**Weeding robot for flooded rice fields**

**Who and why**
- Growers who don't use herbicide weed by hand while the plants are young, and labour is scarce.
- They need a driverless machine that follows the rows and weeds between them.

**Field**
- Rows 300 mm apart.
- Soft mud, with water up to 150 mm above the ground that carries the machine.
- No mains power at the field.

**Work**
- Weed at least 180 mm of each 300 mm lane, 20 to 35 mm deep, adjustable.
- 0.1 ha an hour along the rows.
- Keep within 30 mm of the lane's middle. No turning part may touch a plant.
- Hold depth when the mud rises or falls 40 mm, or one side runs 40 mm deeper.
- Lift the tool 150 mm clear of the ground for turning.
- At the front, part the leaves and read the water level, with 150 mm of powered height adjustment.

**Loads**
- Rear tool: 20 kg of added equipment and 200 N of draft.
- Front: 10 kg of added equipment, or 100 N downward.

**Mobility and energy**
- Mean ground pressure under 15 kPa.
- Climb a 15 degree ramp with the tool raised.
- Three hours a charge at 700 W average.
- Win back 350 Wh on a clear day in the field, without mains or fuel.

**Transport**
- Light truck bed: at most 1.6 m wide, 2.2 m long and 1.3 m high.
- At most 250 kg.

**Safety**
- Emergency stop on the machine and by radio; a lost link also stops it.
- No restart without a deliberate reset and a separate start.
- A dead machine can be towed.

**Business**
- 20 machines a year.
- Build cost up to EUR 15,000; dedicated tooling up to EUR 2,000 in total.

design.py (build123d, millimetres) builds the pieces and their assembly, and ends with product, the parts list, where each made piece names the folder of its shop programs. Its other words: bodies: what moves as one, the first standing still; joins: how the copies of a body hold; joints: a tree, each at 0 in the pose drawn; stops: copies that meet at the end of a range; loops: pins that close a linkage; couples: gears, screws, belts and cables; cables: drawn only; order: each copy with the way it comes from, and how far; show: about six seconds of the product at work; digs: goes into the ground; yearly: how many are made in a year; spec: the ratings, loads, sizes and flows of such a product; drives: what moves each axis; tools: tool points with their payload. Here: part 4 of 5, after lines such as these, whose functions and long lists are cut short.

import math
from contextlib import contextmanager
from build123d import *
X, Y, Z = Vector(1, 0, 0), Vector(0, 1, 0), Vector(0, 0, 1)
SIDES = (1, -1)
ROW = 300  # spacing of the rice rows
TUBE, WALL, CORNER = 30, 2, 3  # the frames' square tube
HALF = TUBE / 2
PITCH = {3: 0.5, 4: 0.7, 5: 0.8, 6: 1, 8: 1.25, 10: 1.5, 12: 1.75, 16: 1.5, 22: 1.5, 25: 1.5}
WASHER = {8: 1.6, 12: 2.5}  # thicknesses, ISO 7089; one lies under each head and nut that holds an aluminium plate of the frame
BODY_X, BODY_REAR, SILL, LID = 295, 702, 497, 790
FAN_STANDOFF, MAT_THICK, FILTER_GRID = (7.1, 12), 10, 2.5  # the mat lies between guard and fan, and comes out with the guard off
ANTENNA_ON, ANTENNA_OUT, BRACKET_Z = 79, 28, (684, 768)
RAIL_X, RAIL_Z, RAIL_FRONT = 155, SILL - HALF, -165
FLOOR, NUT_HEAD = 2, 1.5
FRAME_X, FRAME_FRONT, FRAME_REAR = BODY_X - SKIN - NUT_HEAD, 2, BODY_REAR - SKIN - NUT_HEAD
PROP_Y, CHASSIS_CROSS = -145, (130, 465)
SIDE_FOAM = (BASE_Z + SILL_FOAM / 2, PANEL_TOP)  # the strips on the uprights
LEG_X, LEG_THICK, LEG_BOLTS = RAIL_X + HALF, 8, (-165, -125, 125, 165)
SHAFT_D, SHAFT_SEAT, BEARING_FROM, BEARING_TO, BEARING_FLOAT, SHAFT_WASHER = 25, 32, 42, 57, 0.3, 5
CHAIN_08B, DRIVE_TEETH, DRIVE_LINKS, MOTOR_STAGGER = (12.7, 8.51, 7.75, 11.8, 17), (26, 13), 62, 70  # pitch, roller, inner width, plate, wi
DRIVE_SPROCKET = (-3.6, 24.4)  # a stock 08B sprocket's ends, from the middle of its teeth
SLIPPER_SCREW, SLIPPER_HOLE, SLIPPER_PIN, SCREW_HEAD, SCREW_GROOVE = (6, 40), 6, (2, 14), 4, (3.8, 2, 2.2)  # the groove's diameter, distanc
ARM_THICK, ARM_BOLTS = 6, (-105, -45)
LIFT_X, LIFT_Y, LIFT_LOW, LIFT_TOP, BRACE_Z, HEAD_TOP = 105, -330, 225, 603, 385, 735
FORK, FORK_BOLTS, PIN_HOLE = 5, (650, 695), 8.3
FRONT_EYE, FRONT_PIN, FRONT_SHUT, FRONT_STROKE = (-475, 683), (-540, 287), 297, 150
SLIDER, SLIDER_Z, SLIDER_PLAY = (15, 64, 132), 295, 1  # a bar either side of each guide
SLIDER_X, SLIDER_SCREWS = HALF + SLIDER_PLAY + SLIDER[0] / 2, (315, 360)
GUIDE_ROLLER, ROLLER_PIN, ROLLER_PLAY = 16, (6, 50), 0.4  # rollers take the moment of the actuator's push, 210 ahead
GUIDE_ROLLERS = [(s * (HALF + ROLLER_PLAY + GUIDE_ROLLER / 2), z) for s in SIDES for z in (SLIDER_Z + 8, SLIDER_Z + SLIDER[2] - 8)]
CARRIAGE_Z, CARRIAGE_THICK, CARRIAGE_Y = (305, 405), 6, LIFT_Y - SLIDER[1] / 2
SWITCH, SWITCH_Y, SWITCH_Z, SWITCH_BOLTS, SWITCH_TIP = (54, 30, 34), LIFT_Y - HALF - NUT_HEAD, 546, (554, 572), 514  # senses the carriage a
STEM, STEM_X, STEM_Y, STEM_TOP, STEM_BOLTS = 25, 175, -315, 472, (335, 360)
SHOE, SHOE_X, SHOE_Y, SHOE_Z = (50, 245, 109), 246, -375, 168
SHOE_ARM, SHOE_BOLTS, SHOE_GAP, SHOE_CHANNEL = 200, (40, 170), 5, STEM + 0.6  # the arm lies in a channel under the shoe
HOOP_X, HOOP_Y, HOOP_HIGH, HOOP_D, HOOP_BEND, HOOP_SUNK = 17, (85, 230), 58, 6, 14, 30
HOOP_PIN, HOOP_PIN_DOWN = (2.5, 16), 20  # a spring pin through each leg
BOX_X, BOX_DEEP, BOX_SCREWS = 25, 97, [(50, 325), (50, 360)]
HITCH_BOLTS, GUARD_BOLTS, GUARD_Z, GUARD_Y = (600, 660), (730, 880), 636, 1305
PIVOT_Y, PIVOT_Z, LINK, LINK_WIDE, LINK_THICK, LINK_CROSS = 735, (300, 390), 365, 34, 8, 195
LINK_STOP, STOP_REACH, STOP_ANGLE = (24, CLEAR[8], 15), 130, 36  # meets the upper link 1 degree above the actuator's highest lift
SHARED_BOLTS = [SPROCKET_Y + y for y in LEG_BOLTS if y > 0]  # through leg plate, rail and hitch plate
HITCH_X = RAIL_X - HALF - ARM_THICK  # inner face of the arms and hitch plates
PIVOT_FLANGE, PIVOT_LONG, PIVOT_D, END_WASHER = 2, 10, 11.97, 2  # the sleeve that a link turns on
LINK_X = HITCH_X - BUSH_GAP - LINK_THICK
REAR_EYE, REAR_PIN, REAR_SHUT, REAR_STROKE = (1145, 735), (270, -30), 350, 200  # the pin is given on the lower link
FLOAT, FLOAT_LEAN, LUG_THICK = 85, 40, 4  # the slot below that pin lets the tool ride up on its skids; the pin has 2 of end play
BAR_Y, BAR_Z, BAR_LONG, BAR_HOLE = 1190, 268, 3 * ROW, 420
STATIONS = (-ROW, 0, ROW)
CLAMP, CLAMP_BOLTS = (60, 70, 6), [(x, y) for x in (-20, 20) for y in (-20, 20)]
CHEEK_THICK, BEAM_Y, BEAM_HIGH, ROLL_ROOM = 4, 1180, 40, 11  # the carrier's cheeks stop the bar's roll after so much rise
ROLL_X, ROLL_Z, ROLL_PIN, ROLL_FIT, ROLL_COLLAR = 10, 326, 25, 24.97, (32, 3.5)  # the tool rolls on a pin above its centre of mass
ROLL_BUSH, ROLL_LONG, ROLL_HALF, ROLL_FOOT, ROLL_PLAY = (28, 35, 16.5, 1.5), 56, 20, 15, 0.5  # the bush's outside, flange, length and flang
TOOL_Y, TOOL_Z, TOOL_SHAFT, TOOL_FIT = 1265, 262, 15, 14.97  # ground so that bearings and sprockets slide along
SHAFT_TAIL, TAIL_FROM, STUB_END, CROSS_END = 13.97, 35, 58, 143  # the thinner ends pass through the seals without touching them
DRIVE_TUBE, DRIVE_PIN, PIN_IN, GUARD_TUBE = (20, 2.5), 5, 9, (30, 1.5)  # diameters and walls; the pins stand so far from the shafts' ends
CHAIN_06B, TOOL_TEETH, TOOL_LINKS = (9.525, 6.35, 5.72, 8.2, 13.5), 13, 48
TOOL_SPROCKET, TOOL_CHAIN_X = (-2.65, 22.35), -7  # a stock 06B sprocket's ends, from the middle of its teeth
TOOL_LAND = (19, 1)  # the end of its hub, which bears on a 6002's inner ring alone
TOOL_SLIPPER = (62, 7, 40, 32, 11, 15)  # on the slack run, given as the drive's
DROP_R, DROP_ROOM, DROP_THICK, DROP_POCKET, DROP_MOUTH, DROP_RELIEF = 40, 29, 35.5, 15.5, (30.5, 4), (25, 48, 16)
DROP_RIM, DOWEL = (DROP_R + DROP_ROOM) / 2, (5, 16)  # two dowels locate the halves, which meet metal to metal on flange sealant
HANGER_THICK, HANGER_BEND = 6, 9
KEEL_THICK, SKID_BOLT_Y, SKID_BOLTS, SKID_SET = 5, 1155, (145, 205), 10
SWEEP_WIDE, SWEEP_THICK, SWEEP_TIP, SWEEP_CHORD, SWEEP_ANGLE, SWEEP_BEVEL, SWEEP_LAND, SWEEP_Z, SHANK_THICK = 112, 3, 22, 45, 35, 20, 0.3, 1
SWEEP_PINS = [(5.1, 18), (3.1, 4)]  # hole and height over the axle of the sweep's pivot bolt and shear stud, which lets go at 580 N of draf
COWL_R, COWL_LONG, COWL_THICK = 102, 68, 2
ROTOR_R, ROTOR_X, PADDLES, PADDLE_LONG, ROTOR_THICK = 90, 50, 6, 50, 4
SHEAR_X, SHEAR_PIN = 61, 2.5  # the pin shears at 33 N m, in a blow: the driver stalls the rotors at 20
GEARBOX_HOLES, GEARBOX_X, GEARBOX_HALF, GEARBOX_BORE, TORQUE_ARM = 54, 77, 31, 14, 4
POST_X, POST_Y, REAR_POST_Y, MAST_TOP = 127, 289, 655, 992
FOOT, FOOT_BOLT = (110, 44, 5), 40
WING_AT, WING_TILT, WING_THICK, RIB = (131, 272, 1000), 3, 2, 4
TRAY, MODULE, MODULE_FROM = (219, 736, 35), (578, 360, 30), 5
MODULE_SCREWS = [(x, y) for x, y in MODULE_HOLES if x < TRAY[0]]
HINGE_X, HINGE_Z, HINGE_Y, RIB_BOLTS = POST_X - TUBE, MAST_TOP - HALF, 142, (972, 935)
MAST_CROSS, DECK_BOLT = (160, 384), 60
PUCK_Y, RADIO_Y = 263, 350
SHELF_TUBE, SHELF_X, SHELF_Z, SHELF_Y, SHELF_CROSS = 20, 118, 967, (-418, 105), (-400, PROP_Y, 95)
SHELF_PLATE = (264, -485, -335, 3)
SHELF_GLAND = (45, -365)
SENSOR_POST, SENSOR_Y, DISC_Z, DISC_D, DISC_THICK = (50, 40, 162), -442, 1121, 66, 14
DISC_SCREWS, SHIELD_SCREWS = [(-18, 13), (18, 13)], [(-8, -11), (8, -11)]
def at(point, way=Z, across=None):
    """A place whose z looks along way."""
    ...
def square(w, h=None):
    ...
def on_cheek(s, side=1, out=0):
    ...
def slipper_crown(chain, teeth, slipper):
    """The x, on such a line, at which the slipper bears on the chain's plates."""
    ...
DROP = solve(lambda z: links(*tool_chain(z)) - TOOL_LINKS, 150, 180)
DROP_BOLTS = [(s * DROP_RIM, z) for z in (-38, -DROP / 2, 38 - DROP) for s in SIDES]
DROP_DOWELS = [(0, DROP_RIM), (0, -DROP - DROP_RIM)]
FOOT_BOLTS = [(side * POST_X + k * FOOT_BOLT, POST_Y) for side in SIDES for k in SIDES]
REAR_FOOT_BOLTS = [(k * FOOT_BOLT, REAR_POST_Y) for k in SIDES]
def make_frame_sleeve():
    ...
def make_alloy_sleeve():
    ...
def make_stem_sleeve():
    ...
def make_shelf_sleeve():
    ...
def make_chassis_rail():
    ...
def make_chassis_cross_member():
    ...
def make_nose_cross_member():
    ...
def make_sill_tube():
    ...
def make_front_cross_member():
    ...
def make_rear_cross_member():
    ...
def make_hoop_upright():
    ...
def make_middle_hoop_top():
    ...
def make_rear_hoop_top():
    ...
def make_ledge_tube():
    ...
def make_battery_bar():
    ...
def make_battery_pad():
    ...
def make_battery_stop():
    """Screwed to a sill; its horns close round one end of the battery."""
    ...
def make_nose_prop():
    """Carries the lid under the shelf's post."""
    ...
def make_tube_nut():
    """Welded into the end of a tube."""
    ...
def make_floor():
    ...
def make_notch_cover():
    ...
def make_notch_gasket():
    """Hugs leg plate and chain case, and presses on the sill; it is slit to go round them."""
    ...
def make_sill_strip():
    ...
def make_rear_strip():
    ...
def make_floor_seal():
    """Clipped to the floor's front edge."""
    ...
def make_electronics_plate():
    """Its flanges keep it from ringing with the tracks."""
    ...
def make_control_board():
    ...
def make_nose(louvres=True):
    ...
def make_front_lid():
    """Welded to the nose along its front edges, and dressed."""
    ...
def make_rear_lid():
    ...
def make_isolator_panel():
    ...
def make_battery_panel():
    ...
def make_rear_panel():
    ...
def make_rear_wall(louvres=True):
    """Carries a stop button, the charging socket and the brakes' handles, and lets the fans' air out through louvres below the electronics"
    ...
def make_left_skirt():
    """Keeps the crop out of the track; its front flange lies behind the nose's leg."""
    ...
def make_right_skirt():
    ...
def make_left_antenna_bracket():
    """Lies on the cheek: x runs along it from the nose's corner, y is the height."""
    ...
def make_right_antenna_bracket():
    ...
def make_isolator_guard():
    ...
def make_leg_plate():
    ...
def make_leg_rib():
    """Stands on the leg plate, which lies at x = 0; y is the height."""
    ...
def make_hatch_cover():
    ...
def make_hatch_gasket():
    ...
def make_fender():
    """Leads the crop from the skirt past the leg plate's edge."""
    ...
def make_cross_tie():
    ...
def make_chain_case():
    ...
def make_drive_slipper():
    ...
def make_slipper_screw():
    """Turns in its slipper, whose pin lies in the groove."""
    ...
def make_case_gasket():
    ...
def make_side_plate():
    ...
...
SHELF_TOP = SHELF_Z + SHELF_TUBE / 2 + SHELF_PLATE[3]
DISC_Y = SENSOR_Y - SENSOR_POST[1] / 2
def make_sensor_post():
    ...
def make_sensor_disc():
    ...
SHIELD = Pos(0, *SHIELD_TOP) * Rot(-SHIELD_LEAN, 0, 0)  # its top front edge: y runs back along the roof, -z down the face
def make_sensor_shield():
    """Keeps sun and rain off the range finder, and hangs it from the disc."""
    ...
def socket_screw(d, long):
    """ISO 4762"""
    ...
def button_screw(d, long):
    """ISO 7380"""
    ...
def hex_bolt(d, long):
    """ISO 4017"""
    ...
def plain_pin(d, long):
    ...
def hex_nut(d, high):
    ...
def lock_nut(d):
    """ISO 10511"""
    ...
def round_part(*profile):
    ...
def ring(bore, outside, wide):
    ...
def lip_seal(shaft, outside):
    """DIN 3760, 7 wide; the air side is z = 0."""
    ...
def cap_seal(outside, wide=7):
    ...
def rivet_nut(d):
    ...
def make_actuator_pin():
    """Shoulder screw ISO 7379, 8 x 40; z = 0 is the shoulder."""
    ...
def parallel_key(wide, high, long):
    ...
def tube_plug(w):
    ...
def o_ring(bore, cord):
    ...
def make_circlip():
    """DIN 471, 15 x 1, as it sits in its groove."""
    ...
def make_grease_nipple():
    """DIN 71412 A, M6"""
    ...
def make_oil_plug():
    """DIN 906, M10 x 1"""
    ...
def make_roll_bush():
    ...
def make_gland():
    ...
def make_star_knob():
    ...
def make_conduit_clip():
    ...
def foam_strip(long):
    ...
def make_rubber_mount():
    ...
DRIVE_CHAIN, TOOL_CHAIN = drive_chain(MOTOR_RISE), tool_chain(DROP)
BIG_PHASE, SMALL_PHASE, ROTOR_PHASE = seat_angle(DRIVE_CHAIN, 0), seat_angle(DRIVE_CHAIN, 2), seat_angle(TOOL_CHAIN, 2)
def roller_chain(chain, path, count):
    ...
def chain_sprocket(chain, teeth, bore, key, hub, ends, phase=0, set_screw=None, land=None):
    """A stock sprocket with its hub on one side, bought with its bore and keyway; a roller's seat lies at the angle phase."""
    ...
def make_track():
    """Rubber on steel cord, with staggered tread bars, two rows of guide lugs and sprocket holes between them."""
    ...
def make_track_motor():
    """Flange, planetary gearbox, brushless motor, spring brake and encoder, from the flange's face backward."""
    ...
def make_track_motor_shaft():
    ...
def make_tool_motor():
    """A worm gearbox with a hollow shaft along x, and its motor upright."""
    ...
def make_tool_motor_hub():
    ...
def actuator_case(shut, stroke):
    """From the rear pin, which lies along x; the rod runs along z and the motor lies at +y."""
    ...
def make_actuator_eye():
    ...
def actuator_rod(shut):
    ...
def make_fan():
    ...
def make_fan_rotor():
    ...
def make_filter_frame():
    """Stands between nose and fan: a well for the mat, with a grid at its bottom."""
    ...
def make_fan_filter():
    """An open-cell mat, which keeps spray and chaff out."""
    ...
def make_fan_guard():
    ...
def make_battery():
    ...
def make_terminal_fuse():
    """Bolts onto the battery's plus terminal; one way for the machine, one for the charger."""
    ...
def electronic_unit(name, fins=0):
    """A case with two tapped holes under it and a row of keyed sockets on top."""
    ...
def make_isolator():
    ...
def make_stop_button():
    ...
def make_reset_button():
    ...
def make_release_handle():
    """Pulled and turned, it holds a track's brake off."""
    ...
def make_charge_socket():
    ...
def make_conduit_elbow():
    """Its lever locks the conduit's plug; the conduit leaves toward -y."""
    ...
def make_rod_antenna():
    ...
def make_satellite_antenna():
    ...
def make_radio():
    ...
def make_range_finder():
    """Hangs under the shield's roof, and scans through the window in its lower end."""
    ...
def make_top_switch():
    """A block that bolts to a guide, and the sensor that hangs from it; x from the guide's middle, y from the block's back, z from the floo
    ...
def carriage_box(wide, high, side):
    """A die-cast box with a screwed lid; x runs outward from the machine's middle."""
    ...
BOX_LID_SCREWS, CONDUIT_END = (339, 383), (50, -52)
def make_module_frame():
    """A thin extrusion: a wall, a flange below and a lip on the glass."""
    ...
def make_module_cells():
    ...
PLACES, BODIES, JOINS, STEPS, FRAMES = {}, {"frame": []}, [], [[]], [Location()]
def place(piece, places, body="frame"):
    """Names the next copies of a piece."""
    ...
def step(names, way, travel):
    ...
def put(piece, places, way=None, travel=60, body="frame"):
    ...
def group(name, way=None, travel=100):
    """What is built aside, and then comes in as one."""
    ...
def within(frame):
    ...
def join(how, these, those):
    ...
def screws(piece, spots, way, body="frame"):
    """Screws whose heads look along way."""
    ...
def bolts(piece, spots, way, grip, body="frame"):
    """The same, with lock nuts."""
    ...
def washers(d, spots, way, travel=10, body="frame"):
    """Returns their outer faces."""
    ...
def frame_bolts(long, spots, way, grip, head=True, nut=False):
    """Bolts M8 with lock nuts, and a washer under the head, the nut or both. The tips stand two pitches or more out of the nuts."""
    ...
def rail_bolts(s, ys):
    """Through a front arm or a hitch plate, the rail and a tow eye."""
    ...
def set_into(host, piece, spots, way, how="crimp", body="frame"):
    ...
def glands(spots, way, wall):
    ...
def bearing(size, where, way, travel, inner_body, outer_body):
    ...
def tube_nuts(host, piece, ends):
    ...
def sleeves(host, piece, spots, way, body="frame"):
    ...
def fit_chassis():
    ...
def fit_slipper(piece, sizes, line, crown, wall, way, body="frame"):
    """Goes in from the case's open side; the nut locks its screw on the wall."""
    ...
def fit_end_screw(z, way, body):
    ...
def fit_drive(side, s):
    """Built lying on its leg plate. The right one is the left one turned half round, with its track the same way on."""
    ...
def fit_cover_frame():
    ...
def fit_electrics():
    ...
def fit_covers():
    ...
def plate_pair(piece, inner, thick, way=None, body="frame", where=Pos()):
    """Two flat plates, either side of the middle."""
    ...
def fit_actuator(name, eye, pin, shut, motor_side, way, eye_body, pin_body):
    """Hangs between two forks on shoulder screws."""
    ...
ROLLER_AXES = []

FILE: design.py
def fit_front_lift():
    lug_y = CARRIAGE_Y - CARRIAGE_THICK
    with group("front lift", [-Z * 100, -Y * 400]):
        with group("lift frame"):  # MIG welded
            low = put("Lift cross tube", Pos(0, LIFT_Y, LIFT_LOW))
            guides = put("Lift guide", [Pos(s * LIFT_X, LIFT_Y, 0) for s in SIDES], Z)
            top = put("Lift top bar", Pos(0, LIFT_Y, LIFT_TOP), Z)
            brace, post = put("Lift brace", Pos(0, LIFT_Y + TUBE, 0), Y), put("Head post", Pos(0, LIFT_Y - TUBE, 0), -Y)
            rear = put("Lift cross tube", Pos(0, BRACE_Y, BRACE_Z), Y)
            join("weld", guides, low + top)
            join("weld", top, brace + post)
            join("weld", brace, rear)
            sleeves(post, "Frame sleeve", [(0, LIFT_Y - TUBE, z) for z in FORK_BOLTS], X)
            for host, y, z in ((low, LIFT_Y, LIFT_LOW), (rear, BRACE_Y, BRACE_Z)):
                tube_nuts(host, "Tube nut", [((s * HITCH_X, y, z), X * s) for s in SIDES])
        for s in SIDES:
            set_into(top, "Plug 30", [(s * (LIFT_X + HALF), LIFT_Y, LIFT_TOP)], X * s, "press")
        set_into(post, "Plug 30", [(0, LIFT_Y - TUBE, HEAD_TOP)], Z, "press")
        set_into(brace, "Plug 30", [(0, LIFT_Y + TUBE, LIFT_TOP + HALF)], Z, "press")
        plate_pair("Head fork", HALF, FORK)
        for long, z in zip((55, 75), FORK_BOLTS):
            bolts(f"Hex bolt M8x{long}", [(-HALF - FORK, LIFT_Y - TUBE, z)], -X, TUBE + 2 * FORK)
        set_into(guides[1:], "Rivet nut M6", [(-LIFT_X, LIFT_Y - HALF, z) for z in SWITCH_BOLTS], -Y)
        put("Top switch", Pos(-LIFT_X, SWITCH_Y, 0), -Y)
        screws("Button screw M6x45", [(-LIFT_X, SWITCH_Y - SWITCH[1], z) for z in SWITCH_BOLTS], -Y)
        for s in SIDES:
            with within(Pos(s * LIFT_X, LIFT_Y, 0) * Rot(0, 0, 90 - 90 * s)):
                put("Slider", Pos(-SLIDER_X, 0, 0) * Rot(0, 0, 180), -X, 20, "carriage")
                put("Roller pin", [at((-ROLLER_PIN[1] / 2, *p), X) for p in GUIDE_ROLLERS], X, 60, "carriage")
                for y, z in GUIDE_ROLLERS:
                    ROLLER_AXES.append((s * LIFT_X, LIFT_Y + s * y, z))
                    put("Guide roller", at((-GUIDE_ROLLER_SIZES[2] / 2, y, z), X), X, 50, f"guide roller {len(ROLLER_AXES)}")
                put("Slider", Pos(SLIDER_X, 0, 0), X, 20, "carriage")
        with group("carriage", -Y, 120):
            plate = put("Carriage", Pos(), body="carriage")
            join("weld", plate, plate_pair("Carriage lug", HALF, FORK, -Y, "carriage"))
            put("Sensor box", Pos(0, lug_y, 0), -Y, 200, "carriage")
            put("Junction box", Pos(0, lug_y, 0), -Y, 200, "carriage")
            screws("Socket screw M5x12", [(s * x, CARRIAGE_Y, z) for s in SIDES for x, z in BOX_SCREWS], Y, "carriage")
            screws("Button screw M6x10", [(BOX_X + 8, lug_y - BOX_DEEP, z) for z in BOX_LID_SCREWS], -Y, "carriage")
        seats = [Vector(s * LIFT_X + k * SLIDER_X, LIFT_Y + SLIDER[1] / 2, z) for s in SIDES for k in SIDES for z in SLIDER_SCREWS]
        put("Washer M5", [at(p, Y) for p in seats], Y, 10, "carriage")
        screws("Socket screw M5x70", [p + Y for p in seats], Y, "carriage")
        plate_pair("Front arm", HITCH_X, ARM_THICK, Y)
        for s in SIDES:
            screws("Hex bolt M8x16", [(s * (HITCH_X + ARM_THICK), y, z) for y, z in ((LIFT_Y, LIFT_LOW), (BRACE_Y, BRACE_Z))], X * s)
        fit_actuator("Front", FRONT_EYE, FRONT_PIN, FRONT_SHUT, 1, -Y, "frame", "carriage")
    for s in SIDES:
        rail_bolts(s, ARM_BOLTS)
    with group("crop guides", [-Z * 20, -Y * 300]):
        bar, z = put("Crossbar", Pos(0, SHOE_Y - STEM / 2, SHOE_Z + STEM / 2), body="carriage"), SHOE_Z + STEM / 2
        for s in SIDES:
            foot = put("Stem foot", Pos(s * STEM_X, 0, z), Y, 20, "carriage")
            stem = put("Stem", Pos(s * STEM_X, STEM_Y, 0), Z, 20, "carriage")
            join("weld", foot, bar + stem)
            sleeves(stem, "Stem sleeve", [(s * STEM_X, STEM_Y, h) for h in STEM_BOLTS], X * s, "carriage")
            join("weld", bar, put("Shoe arm", Pos(s * SHOE_X, SHOE_Y, z), Y, 20, "carriage"))
        for s in SIDES:
            set_into([f"Stem-{1 + (s < 0)}"], "Plug 25", [(s * STEM_X, STEM_Y, STEM_TOP)], Z, "press", "carriage")
            set_into([f"Shoe arm-{1 + (s < 0)}"], "Plug 25", [(s * SHOE_X, SHOE_Y + SHOE_ARM, z)], Y, "press", "carriage")
    for s in SIDES:
        for h in STEM_BOLTS:
            put("Lock nut M8", at((s * (STEM_X - STEM / 2 - CARRIAGE_THICK), STEM_Y, h), -X * s), Z, 90, "carriage")
        screws("Hex bolt M8x45", [(s * (STEM_X + STEM / 2), STEM_Y, h) for h in STEM_BOLTS], X * s, "carriage")
        with group(f"shoe {1 + (s < 0)}", [Z * 30, X * s * 80]), within(Pos(s * SHOE_X, SHOE_Y, SHOE_Z)):
            put("Shoe", Pos(), body="carriage")
            for k in SIDES:
                hoop = put("Shoe hoop", Pos(k * HOOP_X, 0, SHOE[2]), Z, 40, "carriage")
                set_into(hoop, "Hoop pin", [(k * SHOE[0] / 2, y, SHOE[2] - HOOP_PIN_DOWN) for y in HOOP_Y], X * k, "press", "carriage")
        bolts("Button screw M6x60", [(s * (SHOE_X + SHOE[0] / 2), SHOE_Y + y, z) for y in SHOE_BOLTS], X * s, SHOE[0], "carriage")


def fit_case_half(name, s, shafts, capped):
    """In the station's frame, whose z is the cross shaft."""
    with within(Rot(0, 90 - 90 * s, 0)), group(name, Z, 180):
        half = put("Drop case", Pos(), body="tool")
        for y, (shaft, body) in zip((0, -DROP), shafts):
            seal = put("Case cap" if capped and y == 0 else "Rotor seal", at((0, y, DROP_SEATS[1][1]), -Z), -Z, 35, "tool")
            inner, outer = bearing(6002, Pos(0, y, DROP_POCKET), -Z, 30, body, "tool")
            join("press", half, seal + outer)
            join("glue", shaft, inner)  # retaining compound of medium strength keeps the ring from creeping


def fit_tool_sprocket(body):
    put("Sprocket spacer", Pos(0, 0, STACK_GROOVE - SPACER_SIZES[2]), Z, 170, body)
    put("Circlip", Pos(0, 0, STACK_GROOVE + 0.05), "opened", body=body)
    put("Key 5x5x16", Pos(AXLE_KEY[3], 0, 0), X, 10, body)
    return put("Tool sprocket", Pos(0, 0, TOOL_CHAIN_X), Z, 170, body)[0]


def fit_drive_pin(shaft, z):
    join("press", shaft, put("Drive pin", at((DRIVE_TUBE[0] / 2, 0, z), X), X, 25, "rotors"))


def fit_station(k):
    """One drop case with its shafts, hanger, cowls and sweep. Returns the upper shaft."""
    x, body, axle = STATIONS[k], f"rotor {k + 1}", [f"Rotor axle-{len(PLACES.get('Rotor axle', [])) + 1}"]
    out = (x > 0) - (x < 0)
    with within(at((x, TOOL_Y, TOOL_Z), X)):
        shaft = put("Stub shaft" if out else "Cross shaft", Rot(180 * (out > 0), 0, 0), body="rotors")
        shafts = (shaft, "rotors"), (axle, body)
        fit_case_half(f"case {k + 1} first half", -1, shafts, out < 0)
        upper = fit_tool_sprocket("rotors")
        with within(Pos(0, -DROP, 0) * Rot(0, 0, ROTOR_PHASE)), group(f"rotor axle {k + 1}", Z, 110):
            put("Rotor axle", Pos(), body=body)
            lower = fit_tool_sprocket(body)
        fit_slipper("Tool slipper", TOOL_SLIPPER, Pos(0, 0, TOOL_CHAIN_X) * SLIPPER_LINE, slipper_crown(CHAIN_06B, [TOOL_TEETH], TOOL_SLIPPER), DROP_R, Z, "tool")
        chain = put("Tool chain", Pos(0, 0, TOOL_CHAIN_X), "threaded", body="tool")
        put("Dowel", [Pos(*p, -DOWEL[1] / 2) for p in DROP_DOWELS], Z, 20, "tool")
        fit_case_half(f"case {k + 1} second half", 1, shafts, out > 0)
        put("Grease nipple", at((DROP_R, -TOOL_SLIPPER[0], -TOOL_CHAIN_X), X), X, 10, "tool")
        fit_drive_pin(shaft, (-out or -1) * (STUB_END - PIN_IN))
    put("Hanger", Pos(x, BAR_Y, BAR_Z - HALF), -Y, 150, "tool")
    with within(Pos(x, TOOL_Y, TOOL_Z - DROP)):
        for s, foot in ((1, DROP_THICK), (-1, DROP_THICK + HANGER_THICK)):
            with within(Rot(0, 0, 90 - 90 * s) * Pos(foot, 0, 0)), group(f"cowl {k + 1}{'ab'[s < 0]}", X, 60):
                cowl = put("Rotor cowl", Pos(), body="tool")
                for spot, way in COWL_SCREWS:
                    set_into(cowl, "Clinch nut M6", [spot - way * COWL_THICK], -way, "press", "tool")
        with group(f"sweep {k + 1}", Y, 120):  # TIG welded
            join("weld", put("Sweep", Pos(0, 0, SWEEP_Z - TOOL_Z + DROP), body="tool"), plate_pair("Sweep shank", DROP_THICK, SHANK_THICK, Z, "tool"))
        for long, spots, s, under_head, under_nut in ((85, DROP_BOLTS[:2], -1, HANGER_THICK, 0), (90, DROP_BOLTS[2:4], -1, HANGER_THICK + COWL_THICK, COWL_THICK), (80, DROP_BOLTS[4:], 1, 0, 0)):
            bolts(f"Socket screw M5x{long}", [(s * (DROP_THICK + under_head), y, z + DROP) for y, z in spots], X * s, 2 * DROP_THICK + under_head + under_nut, "tool")
        (_, pivot), (_, stud), face = *SWEEP_PINS, DROP_THICK + SHANK_THICK
        bolts("Socket screw M5x85", [(face, DROP_RIM, pivot)], X, 2 * face, "tool")
        screws("Rod M3x90", [(90 / 2, DROP_RIM, stud)], X, "tool")
        for s in SIDES:
            put("Lock nut M3", at((s * face, DROP_RIM, stud), X * s), X * s, 10, "tool")
    STATION_PARTS[k] = upper, lower, chain[0]
    return shaft


STATION_PARTS, GEARMOTOR = {}, []


def fit_tool():
    shaft, shaft_frame = fit_station(1), at((0, TOOL_Y, TOOL_Z), X)
    put("Key 5x5x16", shaft_frame * Pos(GEARBOX_KEY[3], 0, GEARBOX_X), Y, 10, "rotors")
    GEARMOTOR.extend(step(place("Tool motor", Pos(GEARBOX_X, TOOL_Y, TOOL_Z), "tool") + place("Tool motor hub", shaft_frame * Pos(0, 0, GEARBOX_X), "rotors"), X, 110))
    screws("Set screw M5x5", [(GEARBOX_X + GEARBOX_HALF + 6, TOOL_Y, TOOL_Z + SHAFT_TAIL / 2 + 5)], Z, "rotors")
    put("Torque arm", Pos(GEARBOX_X + GEARBOX_HALF, TOOL_Y, TOOL_Z), X, 60, "tool")
    screws("Socket screw M6x16", [(GEARBOX_X + GEARBOX_HALF + TORQUE_ARM, TOOL_Y + y, TOOL_Z + z) for y, z in square(GEARBOX_HOLES)], X, "tool")
    with within(shaft_frame):
        fit_drive_pin(shaft, CROSS_END - PIN_IN)
    for s, k, length in ((-1, 0, "Long"), (1, 2, "Short")):
        put(length + " drive tube", shaft_frame * Pos(0, 0, sum(DRIVE_SPANS[length]) / 2), X * s, 30, "rotors")
        put(length + " guard tube", shaft_frame * Pos(0, 0, sum(GUARD_SPANS[length]) / 2), X * s, 240, "tool")
        with group(f"station {k + 1}", X * s, 60):
            fit_station(k)
    bar = put("Tool bar", Pos(0, BAR_Y, BAR_Z), X, BAR_LONG, "tool")
    for s in SIDES:
        set_into(bar, "Plug 30", [(s * BAR_LONG / 2, BAR_Y, BAR_Z)], X * s, "press", "tool")
    put("Clamp plate", [Pos(s * ROW, BAR_Y, BAR_Z + HALF) for s in SIDES], Z, 20, "tool")
    bolts("Socket screw M6x55", [(s * ROW + u, BAR_Y + v, BAR_Z + HALF + CLAMP[2]) for s in SIDES for u, v in CLAMP_BOLTS], Z, CLAMP[2] + TUBE + HANGER_THICK, "tool")
    with group("roll block", Z, 60), within(at((ROLL_X, ROLL_FRONT, ROLL_Z), X)):
        housing = put("Roll block", Pos(), body="tool")
        for x, way in ((0, -X), (ROLL_LONG, X)):
            set_into(housing, "Roll bush", [(x, 0, 0)], way, "press", "tool")
        set_into(housing, "Dowel", [Vector(ROLL_DOWEL) + Y * (DOWEL[1] - DOWEL_OUT)], -Y, "press", "tool")
    screws("Socket screw M6x50", [(u, BAR_Y + v, BAR_Z - HALF - HANGER_THICK) for u, v in CLAMP_BOLTS], -Z, "tool")
    for k, x in enumerate(STATIONS):
        with group(f"skid {k + 1}", -Y, 100):  # TIG welded
            join("weld", put("Skid", Pos(x, 0, 0), body="tool"), put("Skid keel", Pos(x - DROP_THICK, 0, 0), Z, 20, "tool"))
        seats = washers(8, [(x - DROP_THICK + KEEL_THICK, SKID_BOLT_Y, z) for z in SKID_BOLTS], X, body="tool")
        bolts("Hex bolt M8x25", seats, X, KEEL_THICK + HANGER_THICK + WASHER[8], "tool")
        for s in SIDES:
            with within(at((x, TOOL_Y, TOOL_Z - DROP), X * s) * Rot(0, 0, s * ROTOR_PHASE)):
                with group(f"rotor {k + 1}{'ab'[s < 0]}", Z, 45):  # TIG welded
                    hub = put("Rotor hub", Pos(), body=f"rotor {k + 1}")
                    join("weld", hub, put("Rotor", Pos(0, 0, ROTOR_X), Z, 25, f"rotor {k + 1}"))
                join("press", hub, put("Shear pin", at((12, 0, SHEAR_X), X), [X * 26, Z * 70], 0, f"rotor {k + 1}"))
                put("Circlip", Pos(0, 0, GROOVE_FROM + 0.05), "opened", body=f"rotor {k + 1}")  # keeps the rotor on when its pin has sheared
            with within(Pos(x, TOOL_Y, TOOL_Z - DROP) * Rot(0, 0, 90 - 90 * s) * Pos(DROP_THICK + HANGER_THICK * (s < 0), 0, 0)):
                put("Rotor guard", Pos(), X, 40, "tool")
                for spot, way in COWL_SCREWS:
                    screws("Button screw M6x10", [spot + way * COWL_THICK], way, "tool")


def fit_pivot(foot, way, body):
    """Puts the washer on a pivot sleeve, which stands at foot and looks along way, and returns the seat of its bolt's head."""
    tip = foot + way * (PIVOT_FLANGE + PIVOT_LONG)
    put("End washer", at(tip, way), way, 10, body)
    return [tip + way * END_WASHER]


def fit_rear_lift():
    plate_pair("Hitch plate", HITCH_X, ARM_THICK, Y)
    for s in SIDES:
        rail_bolts(s, HITCH_BOLTS)
        frame_bolts(60, [(s * (LEG_X + LEG_THICK), y, RAIL_Z) for y in SHARED_BOLTS], X * s, LEG_THICK + TUBE + ARM_THICK, nut=True)
        put("Link stop", at((s * HITCH_X, *LINK_STOP_AT), -X * s), -X * s, 20)
        frame_bolts(35, [(s * (HITCH_X - LINK_STOP[2]), *LINK_STOP_AT)], -X * s, LINK_STOP[2] + ARM_THICK, head=False, nut=True)
    with group("rear frame", Y, 150):  # MIG welded
        end = put("Rear frame end", Pos(0, GUARD_Y, GUARD_Z))
        sides = put("Rear frame side", [Pos(s * RAIL_X, 0, GUARD_Z) for s in SIDES], -Y)
        join("weld", end, sides + plate_pair("Rear fork", HALF, FORK, Z))
        for s, host in zip(SIDES, sides):
            sleeves([host], "Frame sleeve", [(s * RAIL_X, y, GUARD_Z) for y in GUARD_BOLTS], X * s)
    for s in SIDES:
        set_into(end, "Plug 30", [(s * (RAIL_X + HALF), GUARD_Y, GUARD_Z)], X * s, "press")
        frame_bolts(50, [(s * (RAIL_X + HALF), y, GUARD_Z) for y in GUARD_BOLTS], X * s, ARM_THICK + TUBE, head=False, nut=True)
    stack = END_WASHER + PIVOT_LONG + PIVOT_FLANGE
    for z, body in zip(PIVOT_Z, ("lower links", "upper links")):
        with within(Pos(0, PIVOT_Y, z)):
            with group(body, Y, 100):
                cross = put("Link cross tube", Pos(0, LINK_CROSS, 0), body=body)
                pair = plate_pair("Link", LINK_X, LINK_THICK, body=body)
                join("weld", cross, pair + (plate_pair("Link lug", HALF, LUG_THICK, Y, body) if z == PIVOT_Z[0] else []))
                for s, link in zip(SIDES, pair):
                    set_into([link], "Link bush", [(s * (LINK_X + LINK_THICK), y, 0) for y in (0, LINK)], X * s, "press", body)
                    for y, owner in ((0, "frame"), (LINK, "carrier")):
                        put("Pivot sleeve", at((s * HITCH_X, y, 0), -X * s), X * s, 15, owner)
            for s in SIDES:
                frame_bolts(35, fit_pivot(Vector(s * HITCH_X, 0, 0), -X * s, "frame"), -X * s, stack + ARM_THICK, head=False, nut=True)
    with group("carrier", Y, 150):  # MIG welded
        beam = put("Carrier beam", Pos(0, BEAM_Y, ROLL_Z), body="carrier")
        join("weld", beam, put("Roll pin", at((ROLL_X, BEAM_Y + HALF, ROLL_Z), Y), Y, 40, "carrier") + plate_pair("Carrier cheek", HITCH_X, CHEEK_THICK, body="carrier"))
    for s in SIDES:
        for z in PIVOT_Z:
            bolts("Hex bolt M8x30", fit_pivot(Vector(s * HITCH_X, PIVOT_Y + LINK, z), -X * s, "carrier"), -X * s, stack + CHEEK_THICK, "carrier")
    with group("tool", Y, 400):
        fit_tool()
    with within(at((ROLL_X, BEAM_Y + HALF, ROLL_Z), Y)):
        fit_end_screw(ROLL_END, Z, "carrier")
    fit_actuator("Rear", REAR_EYE, (PIVOT_Y + REAR_PIN[0], PIVOT_Z[0] + REAR_PIN[1]), REAR_SHUT, -1, [-Y * 30, Z * 500], "frame", "float")


def wing(s):
    return Pos(0, WING_AT[1], 0) * Rot(0, 0, 90 - 90 * s) * Pos(WING_AT[0], 0, WING_AT[2]) * Rot(0, -WING_TILT, 0)

def fit_mast():
    posts = []
    with group("mast", Z):  # MIG welded
        cross = put("Mast cross tube", Pos(0, MAST_CROSS[0], HINGE_Z))
        rails = [put("Mast rail", Pos(s * HINGE_X, WING_AT[1], HINGE_Z), X * s) for s in SIDES]
        cross = cross + put("Mast cross tube", Pos(0, MAST_CROSS[1], HINGE_Z), Z)
        join("weld", cross, sum(rails, []))
        spine, tongue = put("Mast spine", Pos(0, 0, HINGE_Z), Y), put("Mast tongue", Pos(0, 0, SHELF_Z), -Y)
        JOINS.extend([[cross[1], spine[0], "weld"], [cross[0], tongue[0], "weld"]])
        for piece, x, y, host in (("Mast post", POST_X, POST_Y, rails[0]), ("Mast post", -POST_X, POST_Y, rails[1]), ("Rear post", 0, REAR_POST_Y, spine)):
            post = put(piece, Pos(x, y, 0), -Z)
            posts += post
            join("weld", post, host + put("Post foot", Pos(x, y, LID), -Z))
            if x:
                sleeves(post, "Mast sleeve", [(x, y, z) for z in RIB_BOLTS], Y)
        for s, rail in zip(SIDES, rails):
            tube_nuts(rail, "Mast nut", [((s * HINGE_X, WING_AT[1] + k * HINGE_Y, HINGE_Z), Y * k) for k in SIDES])
        tube_nuts(tongue, "Mast nut", [((0, SHELF_Y[1], SHELF_Z), -Y)])
    screws("Socket screw M8x25", [(*p, LID + FOOT[2]) for p in FOOT_BOLTS + REAR_FOOT_BOLTS], Z)
    set_into(spine, "Plug 30", [(0, REAR_POST_Y + HALF, HINGE_Z)], Y, "press")
    for s, post in zip(SIDES, posts):
        set_into([post], "Plug 30", [(s * POST_X, POST_Y, MAST_TOP)], Z, "press")
    for host, y in zip(cross, MAST_CROSS):
        set_into([host], "Rivet nut M6", [(s * DECK_BOLT, y, MAST_TOP) for s in SIDES], Z)
    with within(Pos(0, 0, MAST_TOP + NUT_HEAD)):
        with group("antenna deck", Z):
            put("Antenna deck", Pos())
            put("Satellite antenna", Pos(0, PUCK_Y, 3), Z)
            put("Radio", Pos(0, RADIO_Y, 3), Z)
            put("Radio rod", Pos(0, RADIO_Y + 46, 55), Z, 10)
            screws("Socket screw M4x10", [(s * 15, y, 0) for s in SIDES for y in (PUCK_Y, RADIO_Y)], -Z)
        screws("Button screw M6x20", [(s * DECK_BOLT, y, 3) for s in SIDES for y in MAST_CROSS], Z)
    for s, name in zip(SIDES, ("left wing", "right wing")):
        with within(wing(s)), group(name, X, 120):
            tray = put("Wing tray", Pos())
            join("weld", tray, put("Wing rib", Pos(), X, 260) + put("Wing lug", [Pos(0, k * (HINGE_Y + RIB / 2), 0) for k in SIDES], -X, 20))
            for k in SIDES:
                with within(Pos(MODULE_FROM, k * MODULE_Y, WING_THICK + NUT_HEAD)):
                    with group(f"{name} module {1 + (k < 0)}", Z, 80):
                        module = step(place("Module frame", Pos()) + place("Module cells", Pos()), None, 0)
                        JOINS.append([*module, "glue"])
                        set_into(module[:1], "Rivet nut M6", [(*p, 0) for p in MODULE_SCREWS], -Z)
                    screws("Socket screw M6x20", [(*p, -WING_THICK - NUT_HEAD) for p in MODULE_SCREWS], -Z)
        for k in SIDES:
            screws("Hex bolt M8x16", [(s * HINGE_X, WING_AT[1] + k * (HINGE_Y + RIB), HINGE_Z)], Y * k)
        bolts("Hex bolt M8x45", [(s * POST_X, WING_AT[1] - RIB / 2, z) for z in RIB_BOLTS], -Y, RIB + TUBE)
    with group("shelf", -Y, 100):
        side = put("Shelf side", Pos(SHELF_X, 0, SHELF_Z))
        cross = put("Shelf cross tube", [Pos(0, y, SHELF_Z) * Rot(turned_by, 0, 0) for y, turned_by in zip(SHELF_CROSS, (90, 0, 90))], -X)
        sides = side + put("Shelf side", Pos(-SHELF_X, 0, SHELF_Z), -X)
        join("weld", cross, sides)  # TIG welded
        for host, y, way in zip(cross, SHELF_CROSS, (Y, Z, Y)):
            sleeves([host], "Shelf sleeve", [(0, y, SHELF_Z)], way)
        join("weld", sides, put("Shelf plate", Pos(0, 0, SHELF_TOP - SHELF_PLATE[3]), Z))
        glands([(*SHELF_GLAND, SHELF_TOP)], Z, SHELF_PLATE[3])
        put("Sensor post", Pos(0, SENSOR_Y, SHELF_TOP), Z)
        screws("Socket screw M6x20", [(s * 14, SENSOR_Y, SHELF_TOP - SHELF_PLATE[3]) for s in SIDES], -Z)
        put("Sensor disc", at((0, DISC_Y, DISC_Z), -Y), -Y, 20)
        screws("Button screw M5x25", [(x, DISC_Y - DISC_THICK, DISC_Z + z) for x, z in DISC_SCREWS], -Y)
        with group("sensor head", -Y, 40):
            put("Sensor shield", Pos())
            with within(SHIELD):
                put("Range finder", Pos(), -Z, 90)
                screws("Button screw M4x10", [(s * 18, 16, 2) for s in SIDES], Z)
        screws("Button screw M4x10", [(x, DISC_Y - DISC_THICK - 2, DISC_Z + z) for x, z in SHIELD_SCREWS], -Y)
    screws("Hex bolt M8x35", [(0, PROP_Y, SHELF_Z + SHELF_TUBE / 2)], Z)
    screws("Hex bolt M8x30", [(0, SHELF_Y[1] - SHELF_TUBE, SHELF_Z)], -Y)
    spots = [on_cheek(ANTENNA_ON, s, ANTENNA_OUT) for s in SIDES]
    put("Rod antenna", [Pos(*p, BRACKET_Z[0] + 2) for p in spots], Z, 30)
    put("Thin nut M16", [at((*p, BRACKET_Z[0]), -Z) for p in spots], -Z, 26)


fit_chassis()
fit_drive("left", 1)
fit_drive("right", -1)
fit_cover_frame()
fit_electrics()
fit_covers()
fit_front_lift()
fit_rear_lift()
fit_mast()


def copies(piece, shape):
    return [p * shape for p in PLACES[piece]]


if __name__ == "__main__":
    assembly = Compound(children=[
        *copies("Chassis rail", make_chassis_rail()),  # Chassis rail
        *copies("Nose cross member", make_nose_cross_member()),  # Nose cross member
        *copies("Chassis cross member", make_chassis_cross_member()),  # Chassis cross member
        *copies("Frame sleeve", make_frame_sleeve()),  # Frame sleeve
        *copies("Floor", make_floor()),  # Floor
        *copies("Tow eye", make_tow_eye()),  # Tow eye
        *copies("Leg plate", make_leg_plate()),  # Leg plate
        *copies("Case gasket", make_case_gasket()),  # Case gasket
        *copies("Sprocket shaft", make_sprocket_shaft()),  # Sprocket shaft
        *copies("Chain case", make_chain_case()),  # Chain case
        *copies("Drive slipper", make_drive_slipper()),  # Drive slipper
        *copies("Slipper screw", make_slipper_screw()),  # Slipper screw
        *copies("Hatch gasket", make_hatch_gasket()),  # Hatch gasket
        *copies("Hatch cover", make_hatch_cover()),  # Hatch cover
        *copies("Leg rib", make_leg_rib()),  # Leg rib
        *copies("Side plate", make_side_plate()),  # Side plate
        *copies("Tension lug", make_tension_lug()),  # Tension lug
        *copies("Bearing housing", make_bearing_housing()),  # Bearing housing
        *copies("Inner housing", make_inner_housing()),  # Inner housing
        *copies("Seal sleeve", make_seal_sleeve()),  # Seal sleeve
        *copies("Sprocket hub", make_sprocket_hub()),  # Sprocket hub
        *copies("Track sprocket", make_track_sprocket()),  # Track sprocket
        *copies("Plate spacer", make_plate_spacer()),  # Plate spacer
        *copies("Idler", make_idler()),  # Idler
        *copies("Wheel axle", make_wheel_axle()),  # Wheel axle
        *copies("Wheel sleeve", make_wheel_sleeve()),  # Wheel sleeve
        *copies("Roller", make_roller()),  # Roller
        *copies("Axle collar", make_axle_collar()),  # Axle collar
        *copies("Cross tie", make_cross_tie()),  # Cross tie
        *copies("Notch cover", make_notch_cover()),  # Notch cover
        *copies("Notch gasket", make_notch_gasket()),  # Notch gasket
        *copies("Sill strip", make_sill_strip()),  # Sill strip
        *copies("Rear strip", make_rear_strip()),  # Rear strip
        *copies("Front cross member", make_front_cross_member()),  # Front cross member
        *copies("Sill tube", make_sill_tube()),  # Sill tube
        *copies("Rear cross member", make_rear_cross_member()),  # Rear cross member
        *copies("Alloy sleeve", make_alloy_sleeve()),  # Alloy sleeve
        *copies("Hoop upright", make_hoop_upright()),  # Hoop upright
        *copies("Ledge tube", make_ledge_tube()),  # Ledge tube
        *copies("Middle hoop top", make_middle_hoop_top()),  # Middle hoop top
        *copies("Rear hoop top", make_rear_hoop_top()),  # Rear hoop top
        *copies("Left skirt", make_left_skirt()),  # Left skirt
        *copies("Right skirt", make_right_skirt()),  # Right skirt
        *copies("Fender", make_fender()),  # Fender
        *copies("Battery bar", make_battery_bar()),  # Battery bar
        *copies("Battery pad", make_battery_pad()),  # Battery pad
        *copies("Battery stop", make_battery_stop()),  # Battery stop
        *copies("Electronics plate", make_electronics_plate()),  # Electronics plate
        *copies("Control board", make_control_board()),  # Control board
        *copies("Nose", make_nose()),  # Nose
        *copies("Left antenna bracket", make_left_antenna_bracket()),  # Left antenna bracket
        *copies("Right antenna bracket", make_right_antenna_bracket()),  # Right antenna bracket
        *copies("Rear wall", make_rear_wall()),  # Rear wall
        *copies("Nose prop", make_nose_prop()),  # Nose prop
        *copies("Front lid", make_front_lid()),  # Front lid
        *copies("Shelf post", make_shelf_post()),  # Shelf post
        *copies("Rear lid", make_rear_lid()),  # Rear lid
        *copies("Isolator panel", make_isolator_panel()),  # Isolator panel
        *copies("Isolator guard", make_isolator_guard()),  # Isolator guard
        *copies("Battery panel", make_battery_panel()),  # Battery panel
        *copies("Rear panel", make_rear_panel()),  # Rear panel
        *copies("Lift cross tube", make_lift_cross_tube()),  # Lift cross tube
        *copies("Lift guide", make_lift_guide()),  # Lift guide
        *copies("Lift top bar", make_lift_top_bar()),  # Lift top bar
        *copies("Lift brace", make_lift_brace()),  # Lift brace
        *copies("Head post", make_head_post()),  # Head post
        *copies("Tube nut", make_tube_nut()),  # Tube nut
        *copies("Head fork", make_head_fork()),  # Head fork
        *copies("Slider", make_slider()),  # Slider
        *copies("Guide roller", make_guide_roller()),  # Guide roller
        *copies("Carriage", make_carriage()),  # Carriage
        *copies("Carriage lug", make_carriage_lug()),  # Carriage lug
        *copies("Front arm", make_front_arm()),  # Front arm
        *copies("Crossbar", make_crossbar()),  # Crossbar
        *copies("Shoe arm", make_shoe_arm()),  # Shoe arm
        *copies("Stem foot", make_stem_foot()),  # Stem foot
        *copies("Stem", make_stem()),  # Stem
        *copies("Stem sleeve", make_stem_sleeve()),  # Stem sleeve
        *copies("Shoe", make_shoe()),  # Shoe
        *copies("Shoe hoop", make_shoe_hoop()),  # Shoe hoop
        *copies("Hitch plate", make_hitch_plate()),  # Hitch plate
        *copies("Rear frame end", make_rear_frame_end()),  # Rear frame end
        *copies("Rear frame side", make_rear_frame_side()),  # Rear frame side
        *copies("Rear fork", make_rear_fork()),  # Rear fork
        *copies("Link cross tube", make_link_cross_tube()),  # Link cross tube
        *copies("Link", make_link()),  # Link
        *copies("Link lug", make_link_lug()),  # Link lug
        *copies("Pivot sleeve", make_pivot_sleeve()),  # Pivot sleeve
        *copies("Link stop", make_link_stop()),  # Link stop
        *copies("Cross shaft", make_cross_shaft()),  # Cross shaft
        *copies("Stub shaft", make_stub_shaft()),  # Stub shaft
        *copies("Long drive tube", make_long_drive_tube()),  # Long drive tube
        *copies("Short drive tube", make_short_drive_tube()),  # Short drive tube
        *copies("Long guard tube", make_long_guard_tube()),  # Long guard tube
        *copies("Short guard tube", make_short_guard_tube()),  # Short guard tube
        *copies("Torque arm", make_torque_arm()),  # Torque arm
        *copies("Drop case", make_drop_case()),  # Drop case
        *copies("Rotor axle", make_rotor_axle()),  # Rotor axle
        *copies("Sprocket spacer", make_sprocket_spacer()),  # Sprocket spacer
        *copies("Tool slipper", make_tool_slipper()),  # Tool slipper
        *copies("Hanger", make_hanger()),  # Hanger
        *copies("Carrier cheek", make_carrier_cheek()),  # Carrier cheek
        *copies("Carrier beam", make_carrier_beam()),  # Carrier beam
        *copies("Roll pin", make_roll_pin()),  # Roll pin
        *copies("Roll block", make_roll_block()),  # Roll block
        *copies("Tool bar", make_tool_bar()),  # Tool bar
        *copies("Clamp plate", make_clamp_plate()),  # Clamp plate
        *copies("Skid", make_skid()),  # Skid
        *copies("Skid keel", make_skid_keel()),  # Skid keel
        *copies("Sweep", make_sweep()),  # Sweep
        *copies("Sweep shank", make_sweep_shank()),  # Sweep shank
        *copies("Rotor cowl", make_rotor_cowl()),  # Rotor cowl
        *copies("Rotor guard", make_rotor_guard()),  # Rotor guard
        *copies("Rotor hub", make_rotor_hub()),  # Rotor hub
        *copies("Rotor", make_rotor()),  # Rotor
        *copies("Mast cross tube", make_mast_cross_tube()),  # Mast cross tube
        *copies("Mast rail", make_mast_rail()),  # Mast rail
        *copies("Mast spine", make_mast_spine()),  # Mast spine
        *copies("Mast tongue", make_mast_tongue()),  # Mast tongue
        *copies("Mast post", make_mast_post()),  # Mast post
        *copies("Post foot", make_post_foot()),  # Post foot
        *copies("Mast sleeve", make_frame_sleeve()),  # Mast sleeve
        *copies("Rear post", make_rear_post()),  # Rear post
        *copies("Mast nut", make_tube_nut()),  # Mast nut
        *copies("Antenna deck", make_antenna_deck()),  # Antenna deck
        *copies("Wing tray", make_wing_tray()),  # Wing tray
        *copies("Wing rib", make_wing_rib()),  # Wing rib
        *copies("Wing lug", make_wing_lug()),  # Wing lug
        *copies("Shelf side", make_shelf_side()),  # Shelf side
        *copies("Shelf cross tube", make_shelf_cross_tube()),  # Shelf cross tube
        *copies("Shelf sleeve", make_shelf_sleeve()),  # Shelf sleeve
        *copies("Shelf plate", make_shelf_plate()),  # Shelf plate
        *copies("Sensor post", make_sensor_post()),  # Sensor post
        *copies("Sensor disc", make_sensor_disc()),  # Sensor disc
        *copies("Sensor shield", make_sensor_shield()),  # Sensor shield
        *copies("Track motor", make_track_motor()),  # Track motor
        *copies("Track motor shaft", make_track_motor_shaft()),  # Track motor shaft
        *copies("Motor sprocket", chain_sprocket(CHAIN_08B, DRIVE_TEETH[1], 20, (6, 2.8), 37, DRIVE_SPROCKET, 0, 14)),  # Motor sprocket
        *copies("Shaft sprocket", chain_sprocket(CHAIN_08B, DRIVE_TEETH[0], SHAFT_D, (8, 3.3), 70, DRIVE_SPROCKET, BIG_PHASE)),  # Shaft sprocket
        *copies("Drive chain", roller_chain(CHAIN_08B, DRIVE_CHAIN, DRIVE_LINKS)),  # Drive chain
        *copies("Nose ring", o_ring(53, 1.5)),  # Nose ring
        *copies("Oil plug", make_oil_plug()),  # Oil plug
        *copies("Hub seal", lip_seal(SHAFT_SEAT, 52)),  # Hub seal
        *copies("Wheel seal", lip_seal(25, 42)),  # Wheel seal
        *copies("End washer", ring(8.4, 30, END_WASHER)),  # End washer
        *copies("Shaft washer", ring(8.4, 30, SHAFT_WASHER)),  # Shaft washer
        *copies("End cap", cap_seal(40)),  # End cap
        *copies("Track", make_track()),  # Track
        *copies("Cable gland", make_gland()),  # Cable gland
        *copies("Roof strip", foam_strip(2 * FRAME_X)),  # Roof strip
        *copies("Side strip", foam_strip(SIDE_FOAM[1] - SIDE_FOAM[0])),  # Side strip
        *copies("Floor seal", make_floor_seal()),  # Floor seal
        *copies("Battery", make_battery()),  # Battery
        *copies("Terminal fuse", make_terminal_fuse()),  # Terminal fuse
        *copies("Terminal boot", round_part((7.4, 0), (13, 0), (13, 9, 4), (0, 9), (0, 5.5), (7.4, 5.5))),  # Terminal boot
        *copies("Rubber mount", make_rubber_mount()),  # Rubber mount
        *copies("Track driver", electronic_unit("Track driver", 5)),  # Track driver
        *copies("Computer", electronic_unit("Computer", 6)),  # Computer
        *copies("Contactor", electronic_unit("Contactor")),  # Contactor
        *copies("Fuse block", electronic_unit("Fuse block")),  # Fuse block
        *copies("Inertial unit", electronic_unit("Inertial unit")),  # Inertial unit
        *copies("Solar charger", electronic_unit("Solar charger", 4)),  # Solar charger
        *copies("Motor driver", electronic_unit("Motor driver")),  # Motor driver
        *copies("Rotor driver", electronic_unit("Rotor driver", 2)),  # Rotor driver
        *copies("Safety relay", electronic_unit("Safety relay")),  # Safety relay
        *copies("Precharge resistor", electronic_unit("Precharge resistor")),  # Precharge resistor
        *copies("Fan", make_fan()),  # Fan
        *copies("Fan rotor", make_fan_rotor()),  # Fan rotor
        *copies("Fan guard", make_fan_guard()),  # Fan guard
        *copies("Fan filter", make_fan_filter()),  # Fan filter
        *copies("Filter frame", make_filter_frame()),  # Filter frame
        *copies("Stop button", make_stop_button()),  # Stop button
        *copies("Reset button", make_reset_button()),  # Reset button
        *copies("Release handle", make_release_handle()),  # Release handle
        *copies("Charge socket", make_charge_socket()),  # Charge socket
        *copies("Panel nut", ring(22, 29, 6)),  # Panel nut
        *copies("Conduit clip", make_conduit_clip()),  # Conduit clip
        *copies("Conduit elbow", make_conduit_elbow()),  # Conduit elbow
        *copies("Elbow nut", hex_nut(25, 6)),  # Elbow nut
        *copies("Isolator", make_isolator()),  # Isolator
        *copies("Star knob", make_star_knob()),  # Star knob
        *copies("Sensor box", carriage_box(136, 100, 1)),  # Sensor box
        *copies("Junction box", carriage_box(115, 70, -1)),  # Junction box
        *copies("Top switch", make_top_switch()),  # Top switch
        *copies("Front actuator", actuator_case(FRONT_SHUT, FRONT_STROKE)),  # Front actuator
        *copies("Front actuator eye", make_actuator_eye()),  # Front actuator eye
        *copies("Front actuator rod", actuator_rod(FRONT_SHUT)),  # Front actuator rod
        *copies("Actuator pin", make_actuator_pin()),  # Actuator pin
        *copies("Hoop pin", plain_pin(*HOOP_PIN)),  # Hoop pin
        *copies("Slipper pin", plain_pin(*SLIPPER_PIN)),  # Slipper pin
        *copies("Roller pin", round_part((0, 0), (ROLLER_PIN[0] / 2, 0), (ROLLER_PIN[0] / 2, ROLLER_PIN[1]), (0, ROLLER_PIN[1]))),  # Roller pin
        *copies("Link bush", round_part((6.04, -8), (7, -8), (7, 0), (10, 0), (10, 1), (6.04, 1))),  # Link bush
        *copies("Roll bush", make_roll_bush()),  # Roll bush
        *copies("Rotor seal", lip_seal(TOOL_FIT, DROP_SEATS[1][0])),  # Rotor seal
        *copies("Tool sprocket", chain_sprocket(CHAIN_06B, TOOL_TEETH, TOOL_SHAFT, (5, 2.3), 28, TOOL_SPROCKET, land=TOOL_LAND)),  # Tool sprocket
        *copies("Tool chain", roller_chain(CHAIN_06B, TOOL_CHAIN, TOOL_LINKS)),  # Tool chain
        *copies("Tool motor", make_tool_motor()),  # Tool motor
        *copies("Tool motor hub", make_tool_motor_hub()),  # Tool motor hub
        *copies("Case cap", cap_seal(DROP_SEATS[1][0])),  # Case cap
        *copies("Grease nipple", make_grease_nipple()),  # Grease nipple
        *copies("Circlip", make_circlip()),  # Circlip
        *copies("Shear pin", plain_pin(SHEAR_PIN, 24)),  # Shear pin
        *copies("Dowel", round_part((0, 0), (DOWEL[0] / 2, 0), (DOWEL[0] / 2, DOWEL[1]), (0, DOWEL[1]))),  # Dowel
        *copies("Drive pin", plain_pin(DRIVE_PIN, DRIVE_TUBE[0])),  # Drive pin
        *copies("Rear actuator", actuator_case(REAR_SHUT, REAR_STROKE)),  # Rear actuator
        *copies("Rear actuator eye", make_actuator_eye()),  # Rear actuator eye
        *copies("Rear actuator rod", actuator_rod(REAR_SHUT)),  # Rear actuator rod
        *copies("Satellite antenna", make_satellite_antenna()),  # Satellite antenna
        *copies("Radio", make_radio()),  # Radio
        *copies("Radio rod", round_part((0, -6), (3, -6), (3, 0), (4.5, 0), (4.5, 72, 3), (0, 72))),  # Radio rod
        *copies("Module frame", make_module_frame()),  # Module frame
        *copies("Module cells", make_module_cells()),  # Module cells
        *copies("Range finder", make_range_finder()),  # Range finder
        *copies("Rod antenna", make_rod_antenna()),  # Rod antenna
        *copies("Bearing 6002 inner ring", ring(15, 20.4, 9)),  # Bearing 6002 inner ring
        *copies("Bearing 6002 outer ring", ring(21.0, 32, 9)),  # Bearing 6002 outer ring
        *copies("Bearing 6004 inner ring", ring(20, 27, 12)),  # Bearing 6004 inner ring
        *copies("Bearing 6004 outer ring", ring(27.6, 42, 12)),  # Bearing 6004 outer ring
        *copies("Bearing 6205 inner ring", ring(25, 33.6, 15)),  # Bearing 6205 inner ring
        *copies("Bearing 6205 outer ring", ring(34.2, 52, 15)),  # Bearing 6205 outer ring
        *copies("Button screw M4x10", button_screw(4, 10)),  # Button screw M4x10
        *copies("Button screw M4x8", button_screw(4, 8)),  # Button screw M4x8
        *copies("Button screw M5x10", button_screw(5, 10)),  # Button screw M5x10
        *copies("Button screw M5x12", button_screw(5, 12)),  # Button screw M5x12
        *copies("Button screw M5x25", button_screw(5, 25)),  # Button screw M5x25
        *copies("Button screw M6x10", button_screw(6, 10)),  # Button screw M6x10
        *copies("Button screw M6x20", button_screw(6, 20)),  # Button screw M6x20
        *copies("Button screw M6x45", button_screw(6, 45)),  # Button screw M6x45
        *copies("Button screw M6x60", button_screw(6, 60)),  # Button screw M6x60
        *copies("Clinch nut M6", round_part((3, -0.9), (4.35, -0.9), (4.35, 0), (5.5, 0), (5.5, 4), (3, 4))),  # Clinch nut M6
        *copies("Hex bolt M10x20", hex_bolt(10, 20)),  # Hex bolt M10x20
        *copies("Hex bolt M10x35", hex_bolt(10, 35)),  # Hex bolt M10x35
        *copies("Hex bolt M12x140", hex_bolt(12, 140)),  # Hex bolt M12x140
        *copies("Hex bolt M12x210", hex_bolt(12, 210)),  # Hex bolt M12x210
        *copies("Hex bolt M8x16", hex_bolt(8, 16)),  # Hex bolt M8x16
        *copies("Hex bolt M8x20", hex_bolt(8, 20)),  # Hex bolt M8x20
        *copies("Hex bolt M8x25", hex_bolt(8, 25)),  # Hex bolt M8x25
        *copies("Hex bolt M8x30", hex_bolt(8, 30)),  # Hex bolt M8x30
        *copies("Hex bolt M8x35", hex_bolt(8, 35)),  # Hex bolt M8x35
        *copies("Hex bolt M8x45", hex_bolt(8, 45)),  # Hex bolt M8x45
        *copies("Hex bolt M8x50", hex_bolt(8, 50)),  # Hex bolt M8x50
        *copies("Hex bolt M8x55", hex_bolt(8, 55)),  # Hex bolt M8x55
        *copies("Hex bolt M8x60", hex_bolt(8, 60)),  # Hex bolt M8x60
        *copies("Hex bolt M8x65", hex_bolt(8, 65)),  # Hex bolt M8x65
        *copies("Hex bolt M8x70", hex_bolt(8, 70)),  # Hex bolt M8x70
        *copies("Hex bolt M8x75", hex_bolt(8, 75)),  # Hex bolt M8x75
        *copies("Hex bolt M8x80", hex_bolt(8, 80)),  # Hex bolt M8x80
        *copies("Key 5x5x16", parallel_key(5, 5, 16)),  # Key 5x5x16
        *copies("Key 6x6x25", parallel_key(6, 6, 25)),  # Key 6x6x25
        *copies("Key 8x7x22", parallel_key(8, 7, 22)),  # Key 8x7x22
        *copies("Key 8x7x32", parallel_key(8, 7, 32)),  # Key 8x7x32
        *copies("Lock nut M12", lock_nut(12)),  # Lock nut M12
        *copies("Lock nut M3", lock_nut(3)),  # Lock nut M3
        *copies("Lock nut M5", lock_nut(5)),  # Lock nut M5
        *copies("Lock nut M6", lock_nut(6)),  # Lock nut M6
        *copies("Lock nut M8", lock_nut(8)),  # Lock nut M8
        *copies("Nut M6", hex_nut(6, 5.2)),  # Nut M6
        *copies("Nut M8", hex_nut(8, 6.8)),  # Nut M8
        *copies("Plug 25", tube_plug(25)),  # Plug 25
        *copies("Plug 30", tube_plug(30)),  # Plug 30
        *copies("Rivet nut M6", rivet_nut(6)),  # Rivet nut M6
        *copies("Rivet nut M8", rivet_nut(8)),  # Rivet nut M8
        *copies("Rod M3x90", plain_pin(3, 90)),  # Rod M3x90
        *copies("Rod M6x280", plain_pin(6, 280)),  # Rod M6x280
        *copies("Rod M8x355", plain_pin(8, 355)),  # Rod M8x355
        *copies("Set screw M5x5", plain_pin(5, 5)),  # Set screw M5x5
        *copies("Set screw M6x8", plain_pin(6, 8)),  # Set screw M6x8
        *copies("Socket screw M3x8", socket_screw(3, 8)),  # Socket screw M3x8
        *copies("Socket screw M4x10", socket_screw(4, 10)),  # Socket screw M4x10
        *copies("Socket screw M4x30", socket_screw(4, 30)),  # Socket screw M4x30
        *copies("Socket screw M5x12", socket_screw(5, 12)),  # Socket screw M5x12
        *copies("Socket screw M5x16", socket_screw(5, 16)),  # Socket screw M5x16
        *copies("Socket screw M5x25", socket_screw(5, 25)),  # Socket screw M5x25
        *copies("Socket screw M5x50", socket_screw(5, 50)),  # Socket screw M5x50
        *copies("Socket screw M5x70", socket_screw(5, 70)),  # Socket screw M5x70
        *copies("Socket screw M5x80", socket_screw(5, 80)),  # Socket screw M5x80
        *copies("Socket screw M5x85", socket_screw(5, 85)),  # Socket screw M5x85
        *copies("Socket screw M5x90", socket_screw(5, 90)),  # Socket screw M5x90
        *copies("Socket screw M6x12", socket_screw(6, 12)),  # Socket screw M6x12
        *copies("Socket screw M6x16", socket_screw(6, 16)),  # Socket screw M6x16
        *copies("Socket screw M6x18", socket_screw(6, 18)),  # Socket screw M6x18
        *copies("Socket screw M6x20", socket_screw(6, 20)),  # Socket screw M6x20
        *copies("Socket screw M6x50", socket_screw(6, 50)),  # Socket screw M6x50
        *copies("Socket screw M6x55", socket_screw(6, 55)),  # Socket screw M6x55
        *copies("Socket screw M8x25", socket_screw(8, 25)),  # Socket screw M8x25
        *copies("Standoff M3x12", ring(3, 4.2, 12)),  # Standoff M3x12
        *copies("Standoff M4x12", ring(4, *FAN_STANDOFF)),  # Standoff M4x12
        *copies("Thin nut M16", hex_nut(16, 8)),  # Thin nut M16
        *copies("Washer M5", ring(5.3, 10, 1)),  # Washer M5
        *copies("Washer M6", ring(6.4, 12, 1.6)),  # Washer M6
        *copies("Washer M8", ring(8.4, 16, WASHER[8])),  # Washer M8
        *copies("Washer M12", ring(13, 24, WASHER[12])),  # Washer M12
    ])


def made(material, finish, *names):
    return {name: {"folder": name.lower().replace(" ", "_"), "material": material, "finish": finish} for name in names}


def unit(name, material, finish, grams, *threads):
    return {"bought": name, "material": material, "finish": finish, "grams": grams, **({"threads": list(threads)} if threads else {})}


def thread(d, start, way, long, male=False, pitch=None):
    return {"male": male, "d": d, "pitch": pitch or PITCH[d], "from": list(start), "to": list(Vector(start) + way * long)}


ORANGE, BLACK = "#e8661c paint", "#202224 paint"
STEEL, SHEET, STAINLESS, ALLOY, BENDING_ALLOY = "mild steel S235", "steel DC01", "stainless steel 304", "aluminium 6061-T6", "aluminium 5052-H32"
STANDARDS = {"Socket screw": "ISO4762", "Button screw": "ISO7380", "Hex bolt": "ISO4017", "Set screw": "ISO4026", "Lock nut": "ISO10511", "Nut": "ISO4032", "Washer": "ISO7089", "Rod": "ROD", "Clinch nut": "CLINCH", "Standoff": "STANDOFF"}
A2, A2_PARTS = {"material": STAINLESS, "finish": "stainless steel"}, ("Button screw", "Rod M3", "Lock nut M3")
TRACK_MOTOR = "brushless dc gear motor 24 V 400 W, 25:1, 120 rpm, with encoder and spring brake with hand release, IP65"
TOOL_MOTOR = "dc worm gear motor 24 V 200 W, 20:1, 150 rpm, hollow shaft 14, IP66"
ACTUATORS = {"Front": "electric linear actuator 24 V, 750 N, 15 mm/s, stroke 150, limit switches and potentiometer, IP66",
             "Rear": "electric linear actuator 24 V, 1500 N, 16 mm/s, stroke 200, limit switches and potentiometer, IP66"}
FAN_NAME, MODULE_NAME, RADIO_NAME = "axial fan 120 x 120 x 25, 24 V 4 W", "framed solar panel 18 V 25 W, 578 x 360 x 30", "safety radio receiver 9-30 V 2 W, with two stop contacts, a reset contact and a latching run contact"

UNIT_NAMES = {"Track driver": ("brushless motor driver 24 V, 25 A, 50 A peak, with brake output, enable input and CAN", 550), "Computer": ("fanless computer 9-36 V 25 W, with satellite receiver and 900 MHz correction modem for two antennas", 1100),
              "Contactor": ("dc contactor 100 A, coil 24 V 4 W, with mirror contact", 380), "Fuse block": ("blade fuse block 8 ways, 150 A, with negative bus", 260), "Inertial unit": ("inertial measuring unit 5 V, USB", 45),
              "Solar charger": ("solar charge controller MPPT 24 V 10 A, with battery monitor", 500), "Motor driver": ("dc motor driver 24 V, 15 A, with enable input and CAN", 110),
              "Rotor driver": ("dc motor driver 24 V, 30 A, with current limit, enable input and CAN", 180), "Safety relay": ("safety relay 24 V 2 W, two channels, 3 NO, with monitored manual reset and feedback loop", 220),
              "Precharge resistor": ("precharge resistor 22 ohm, wirewound, in an aluminium case", 40)}
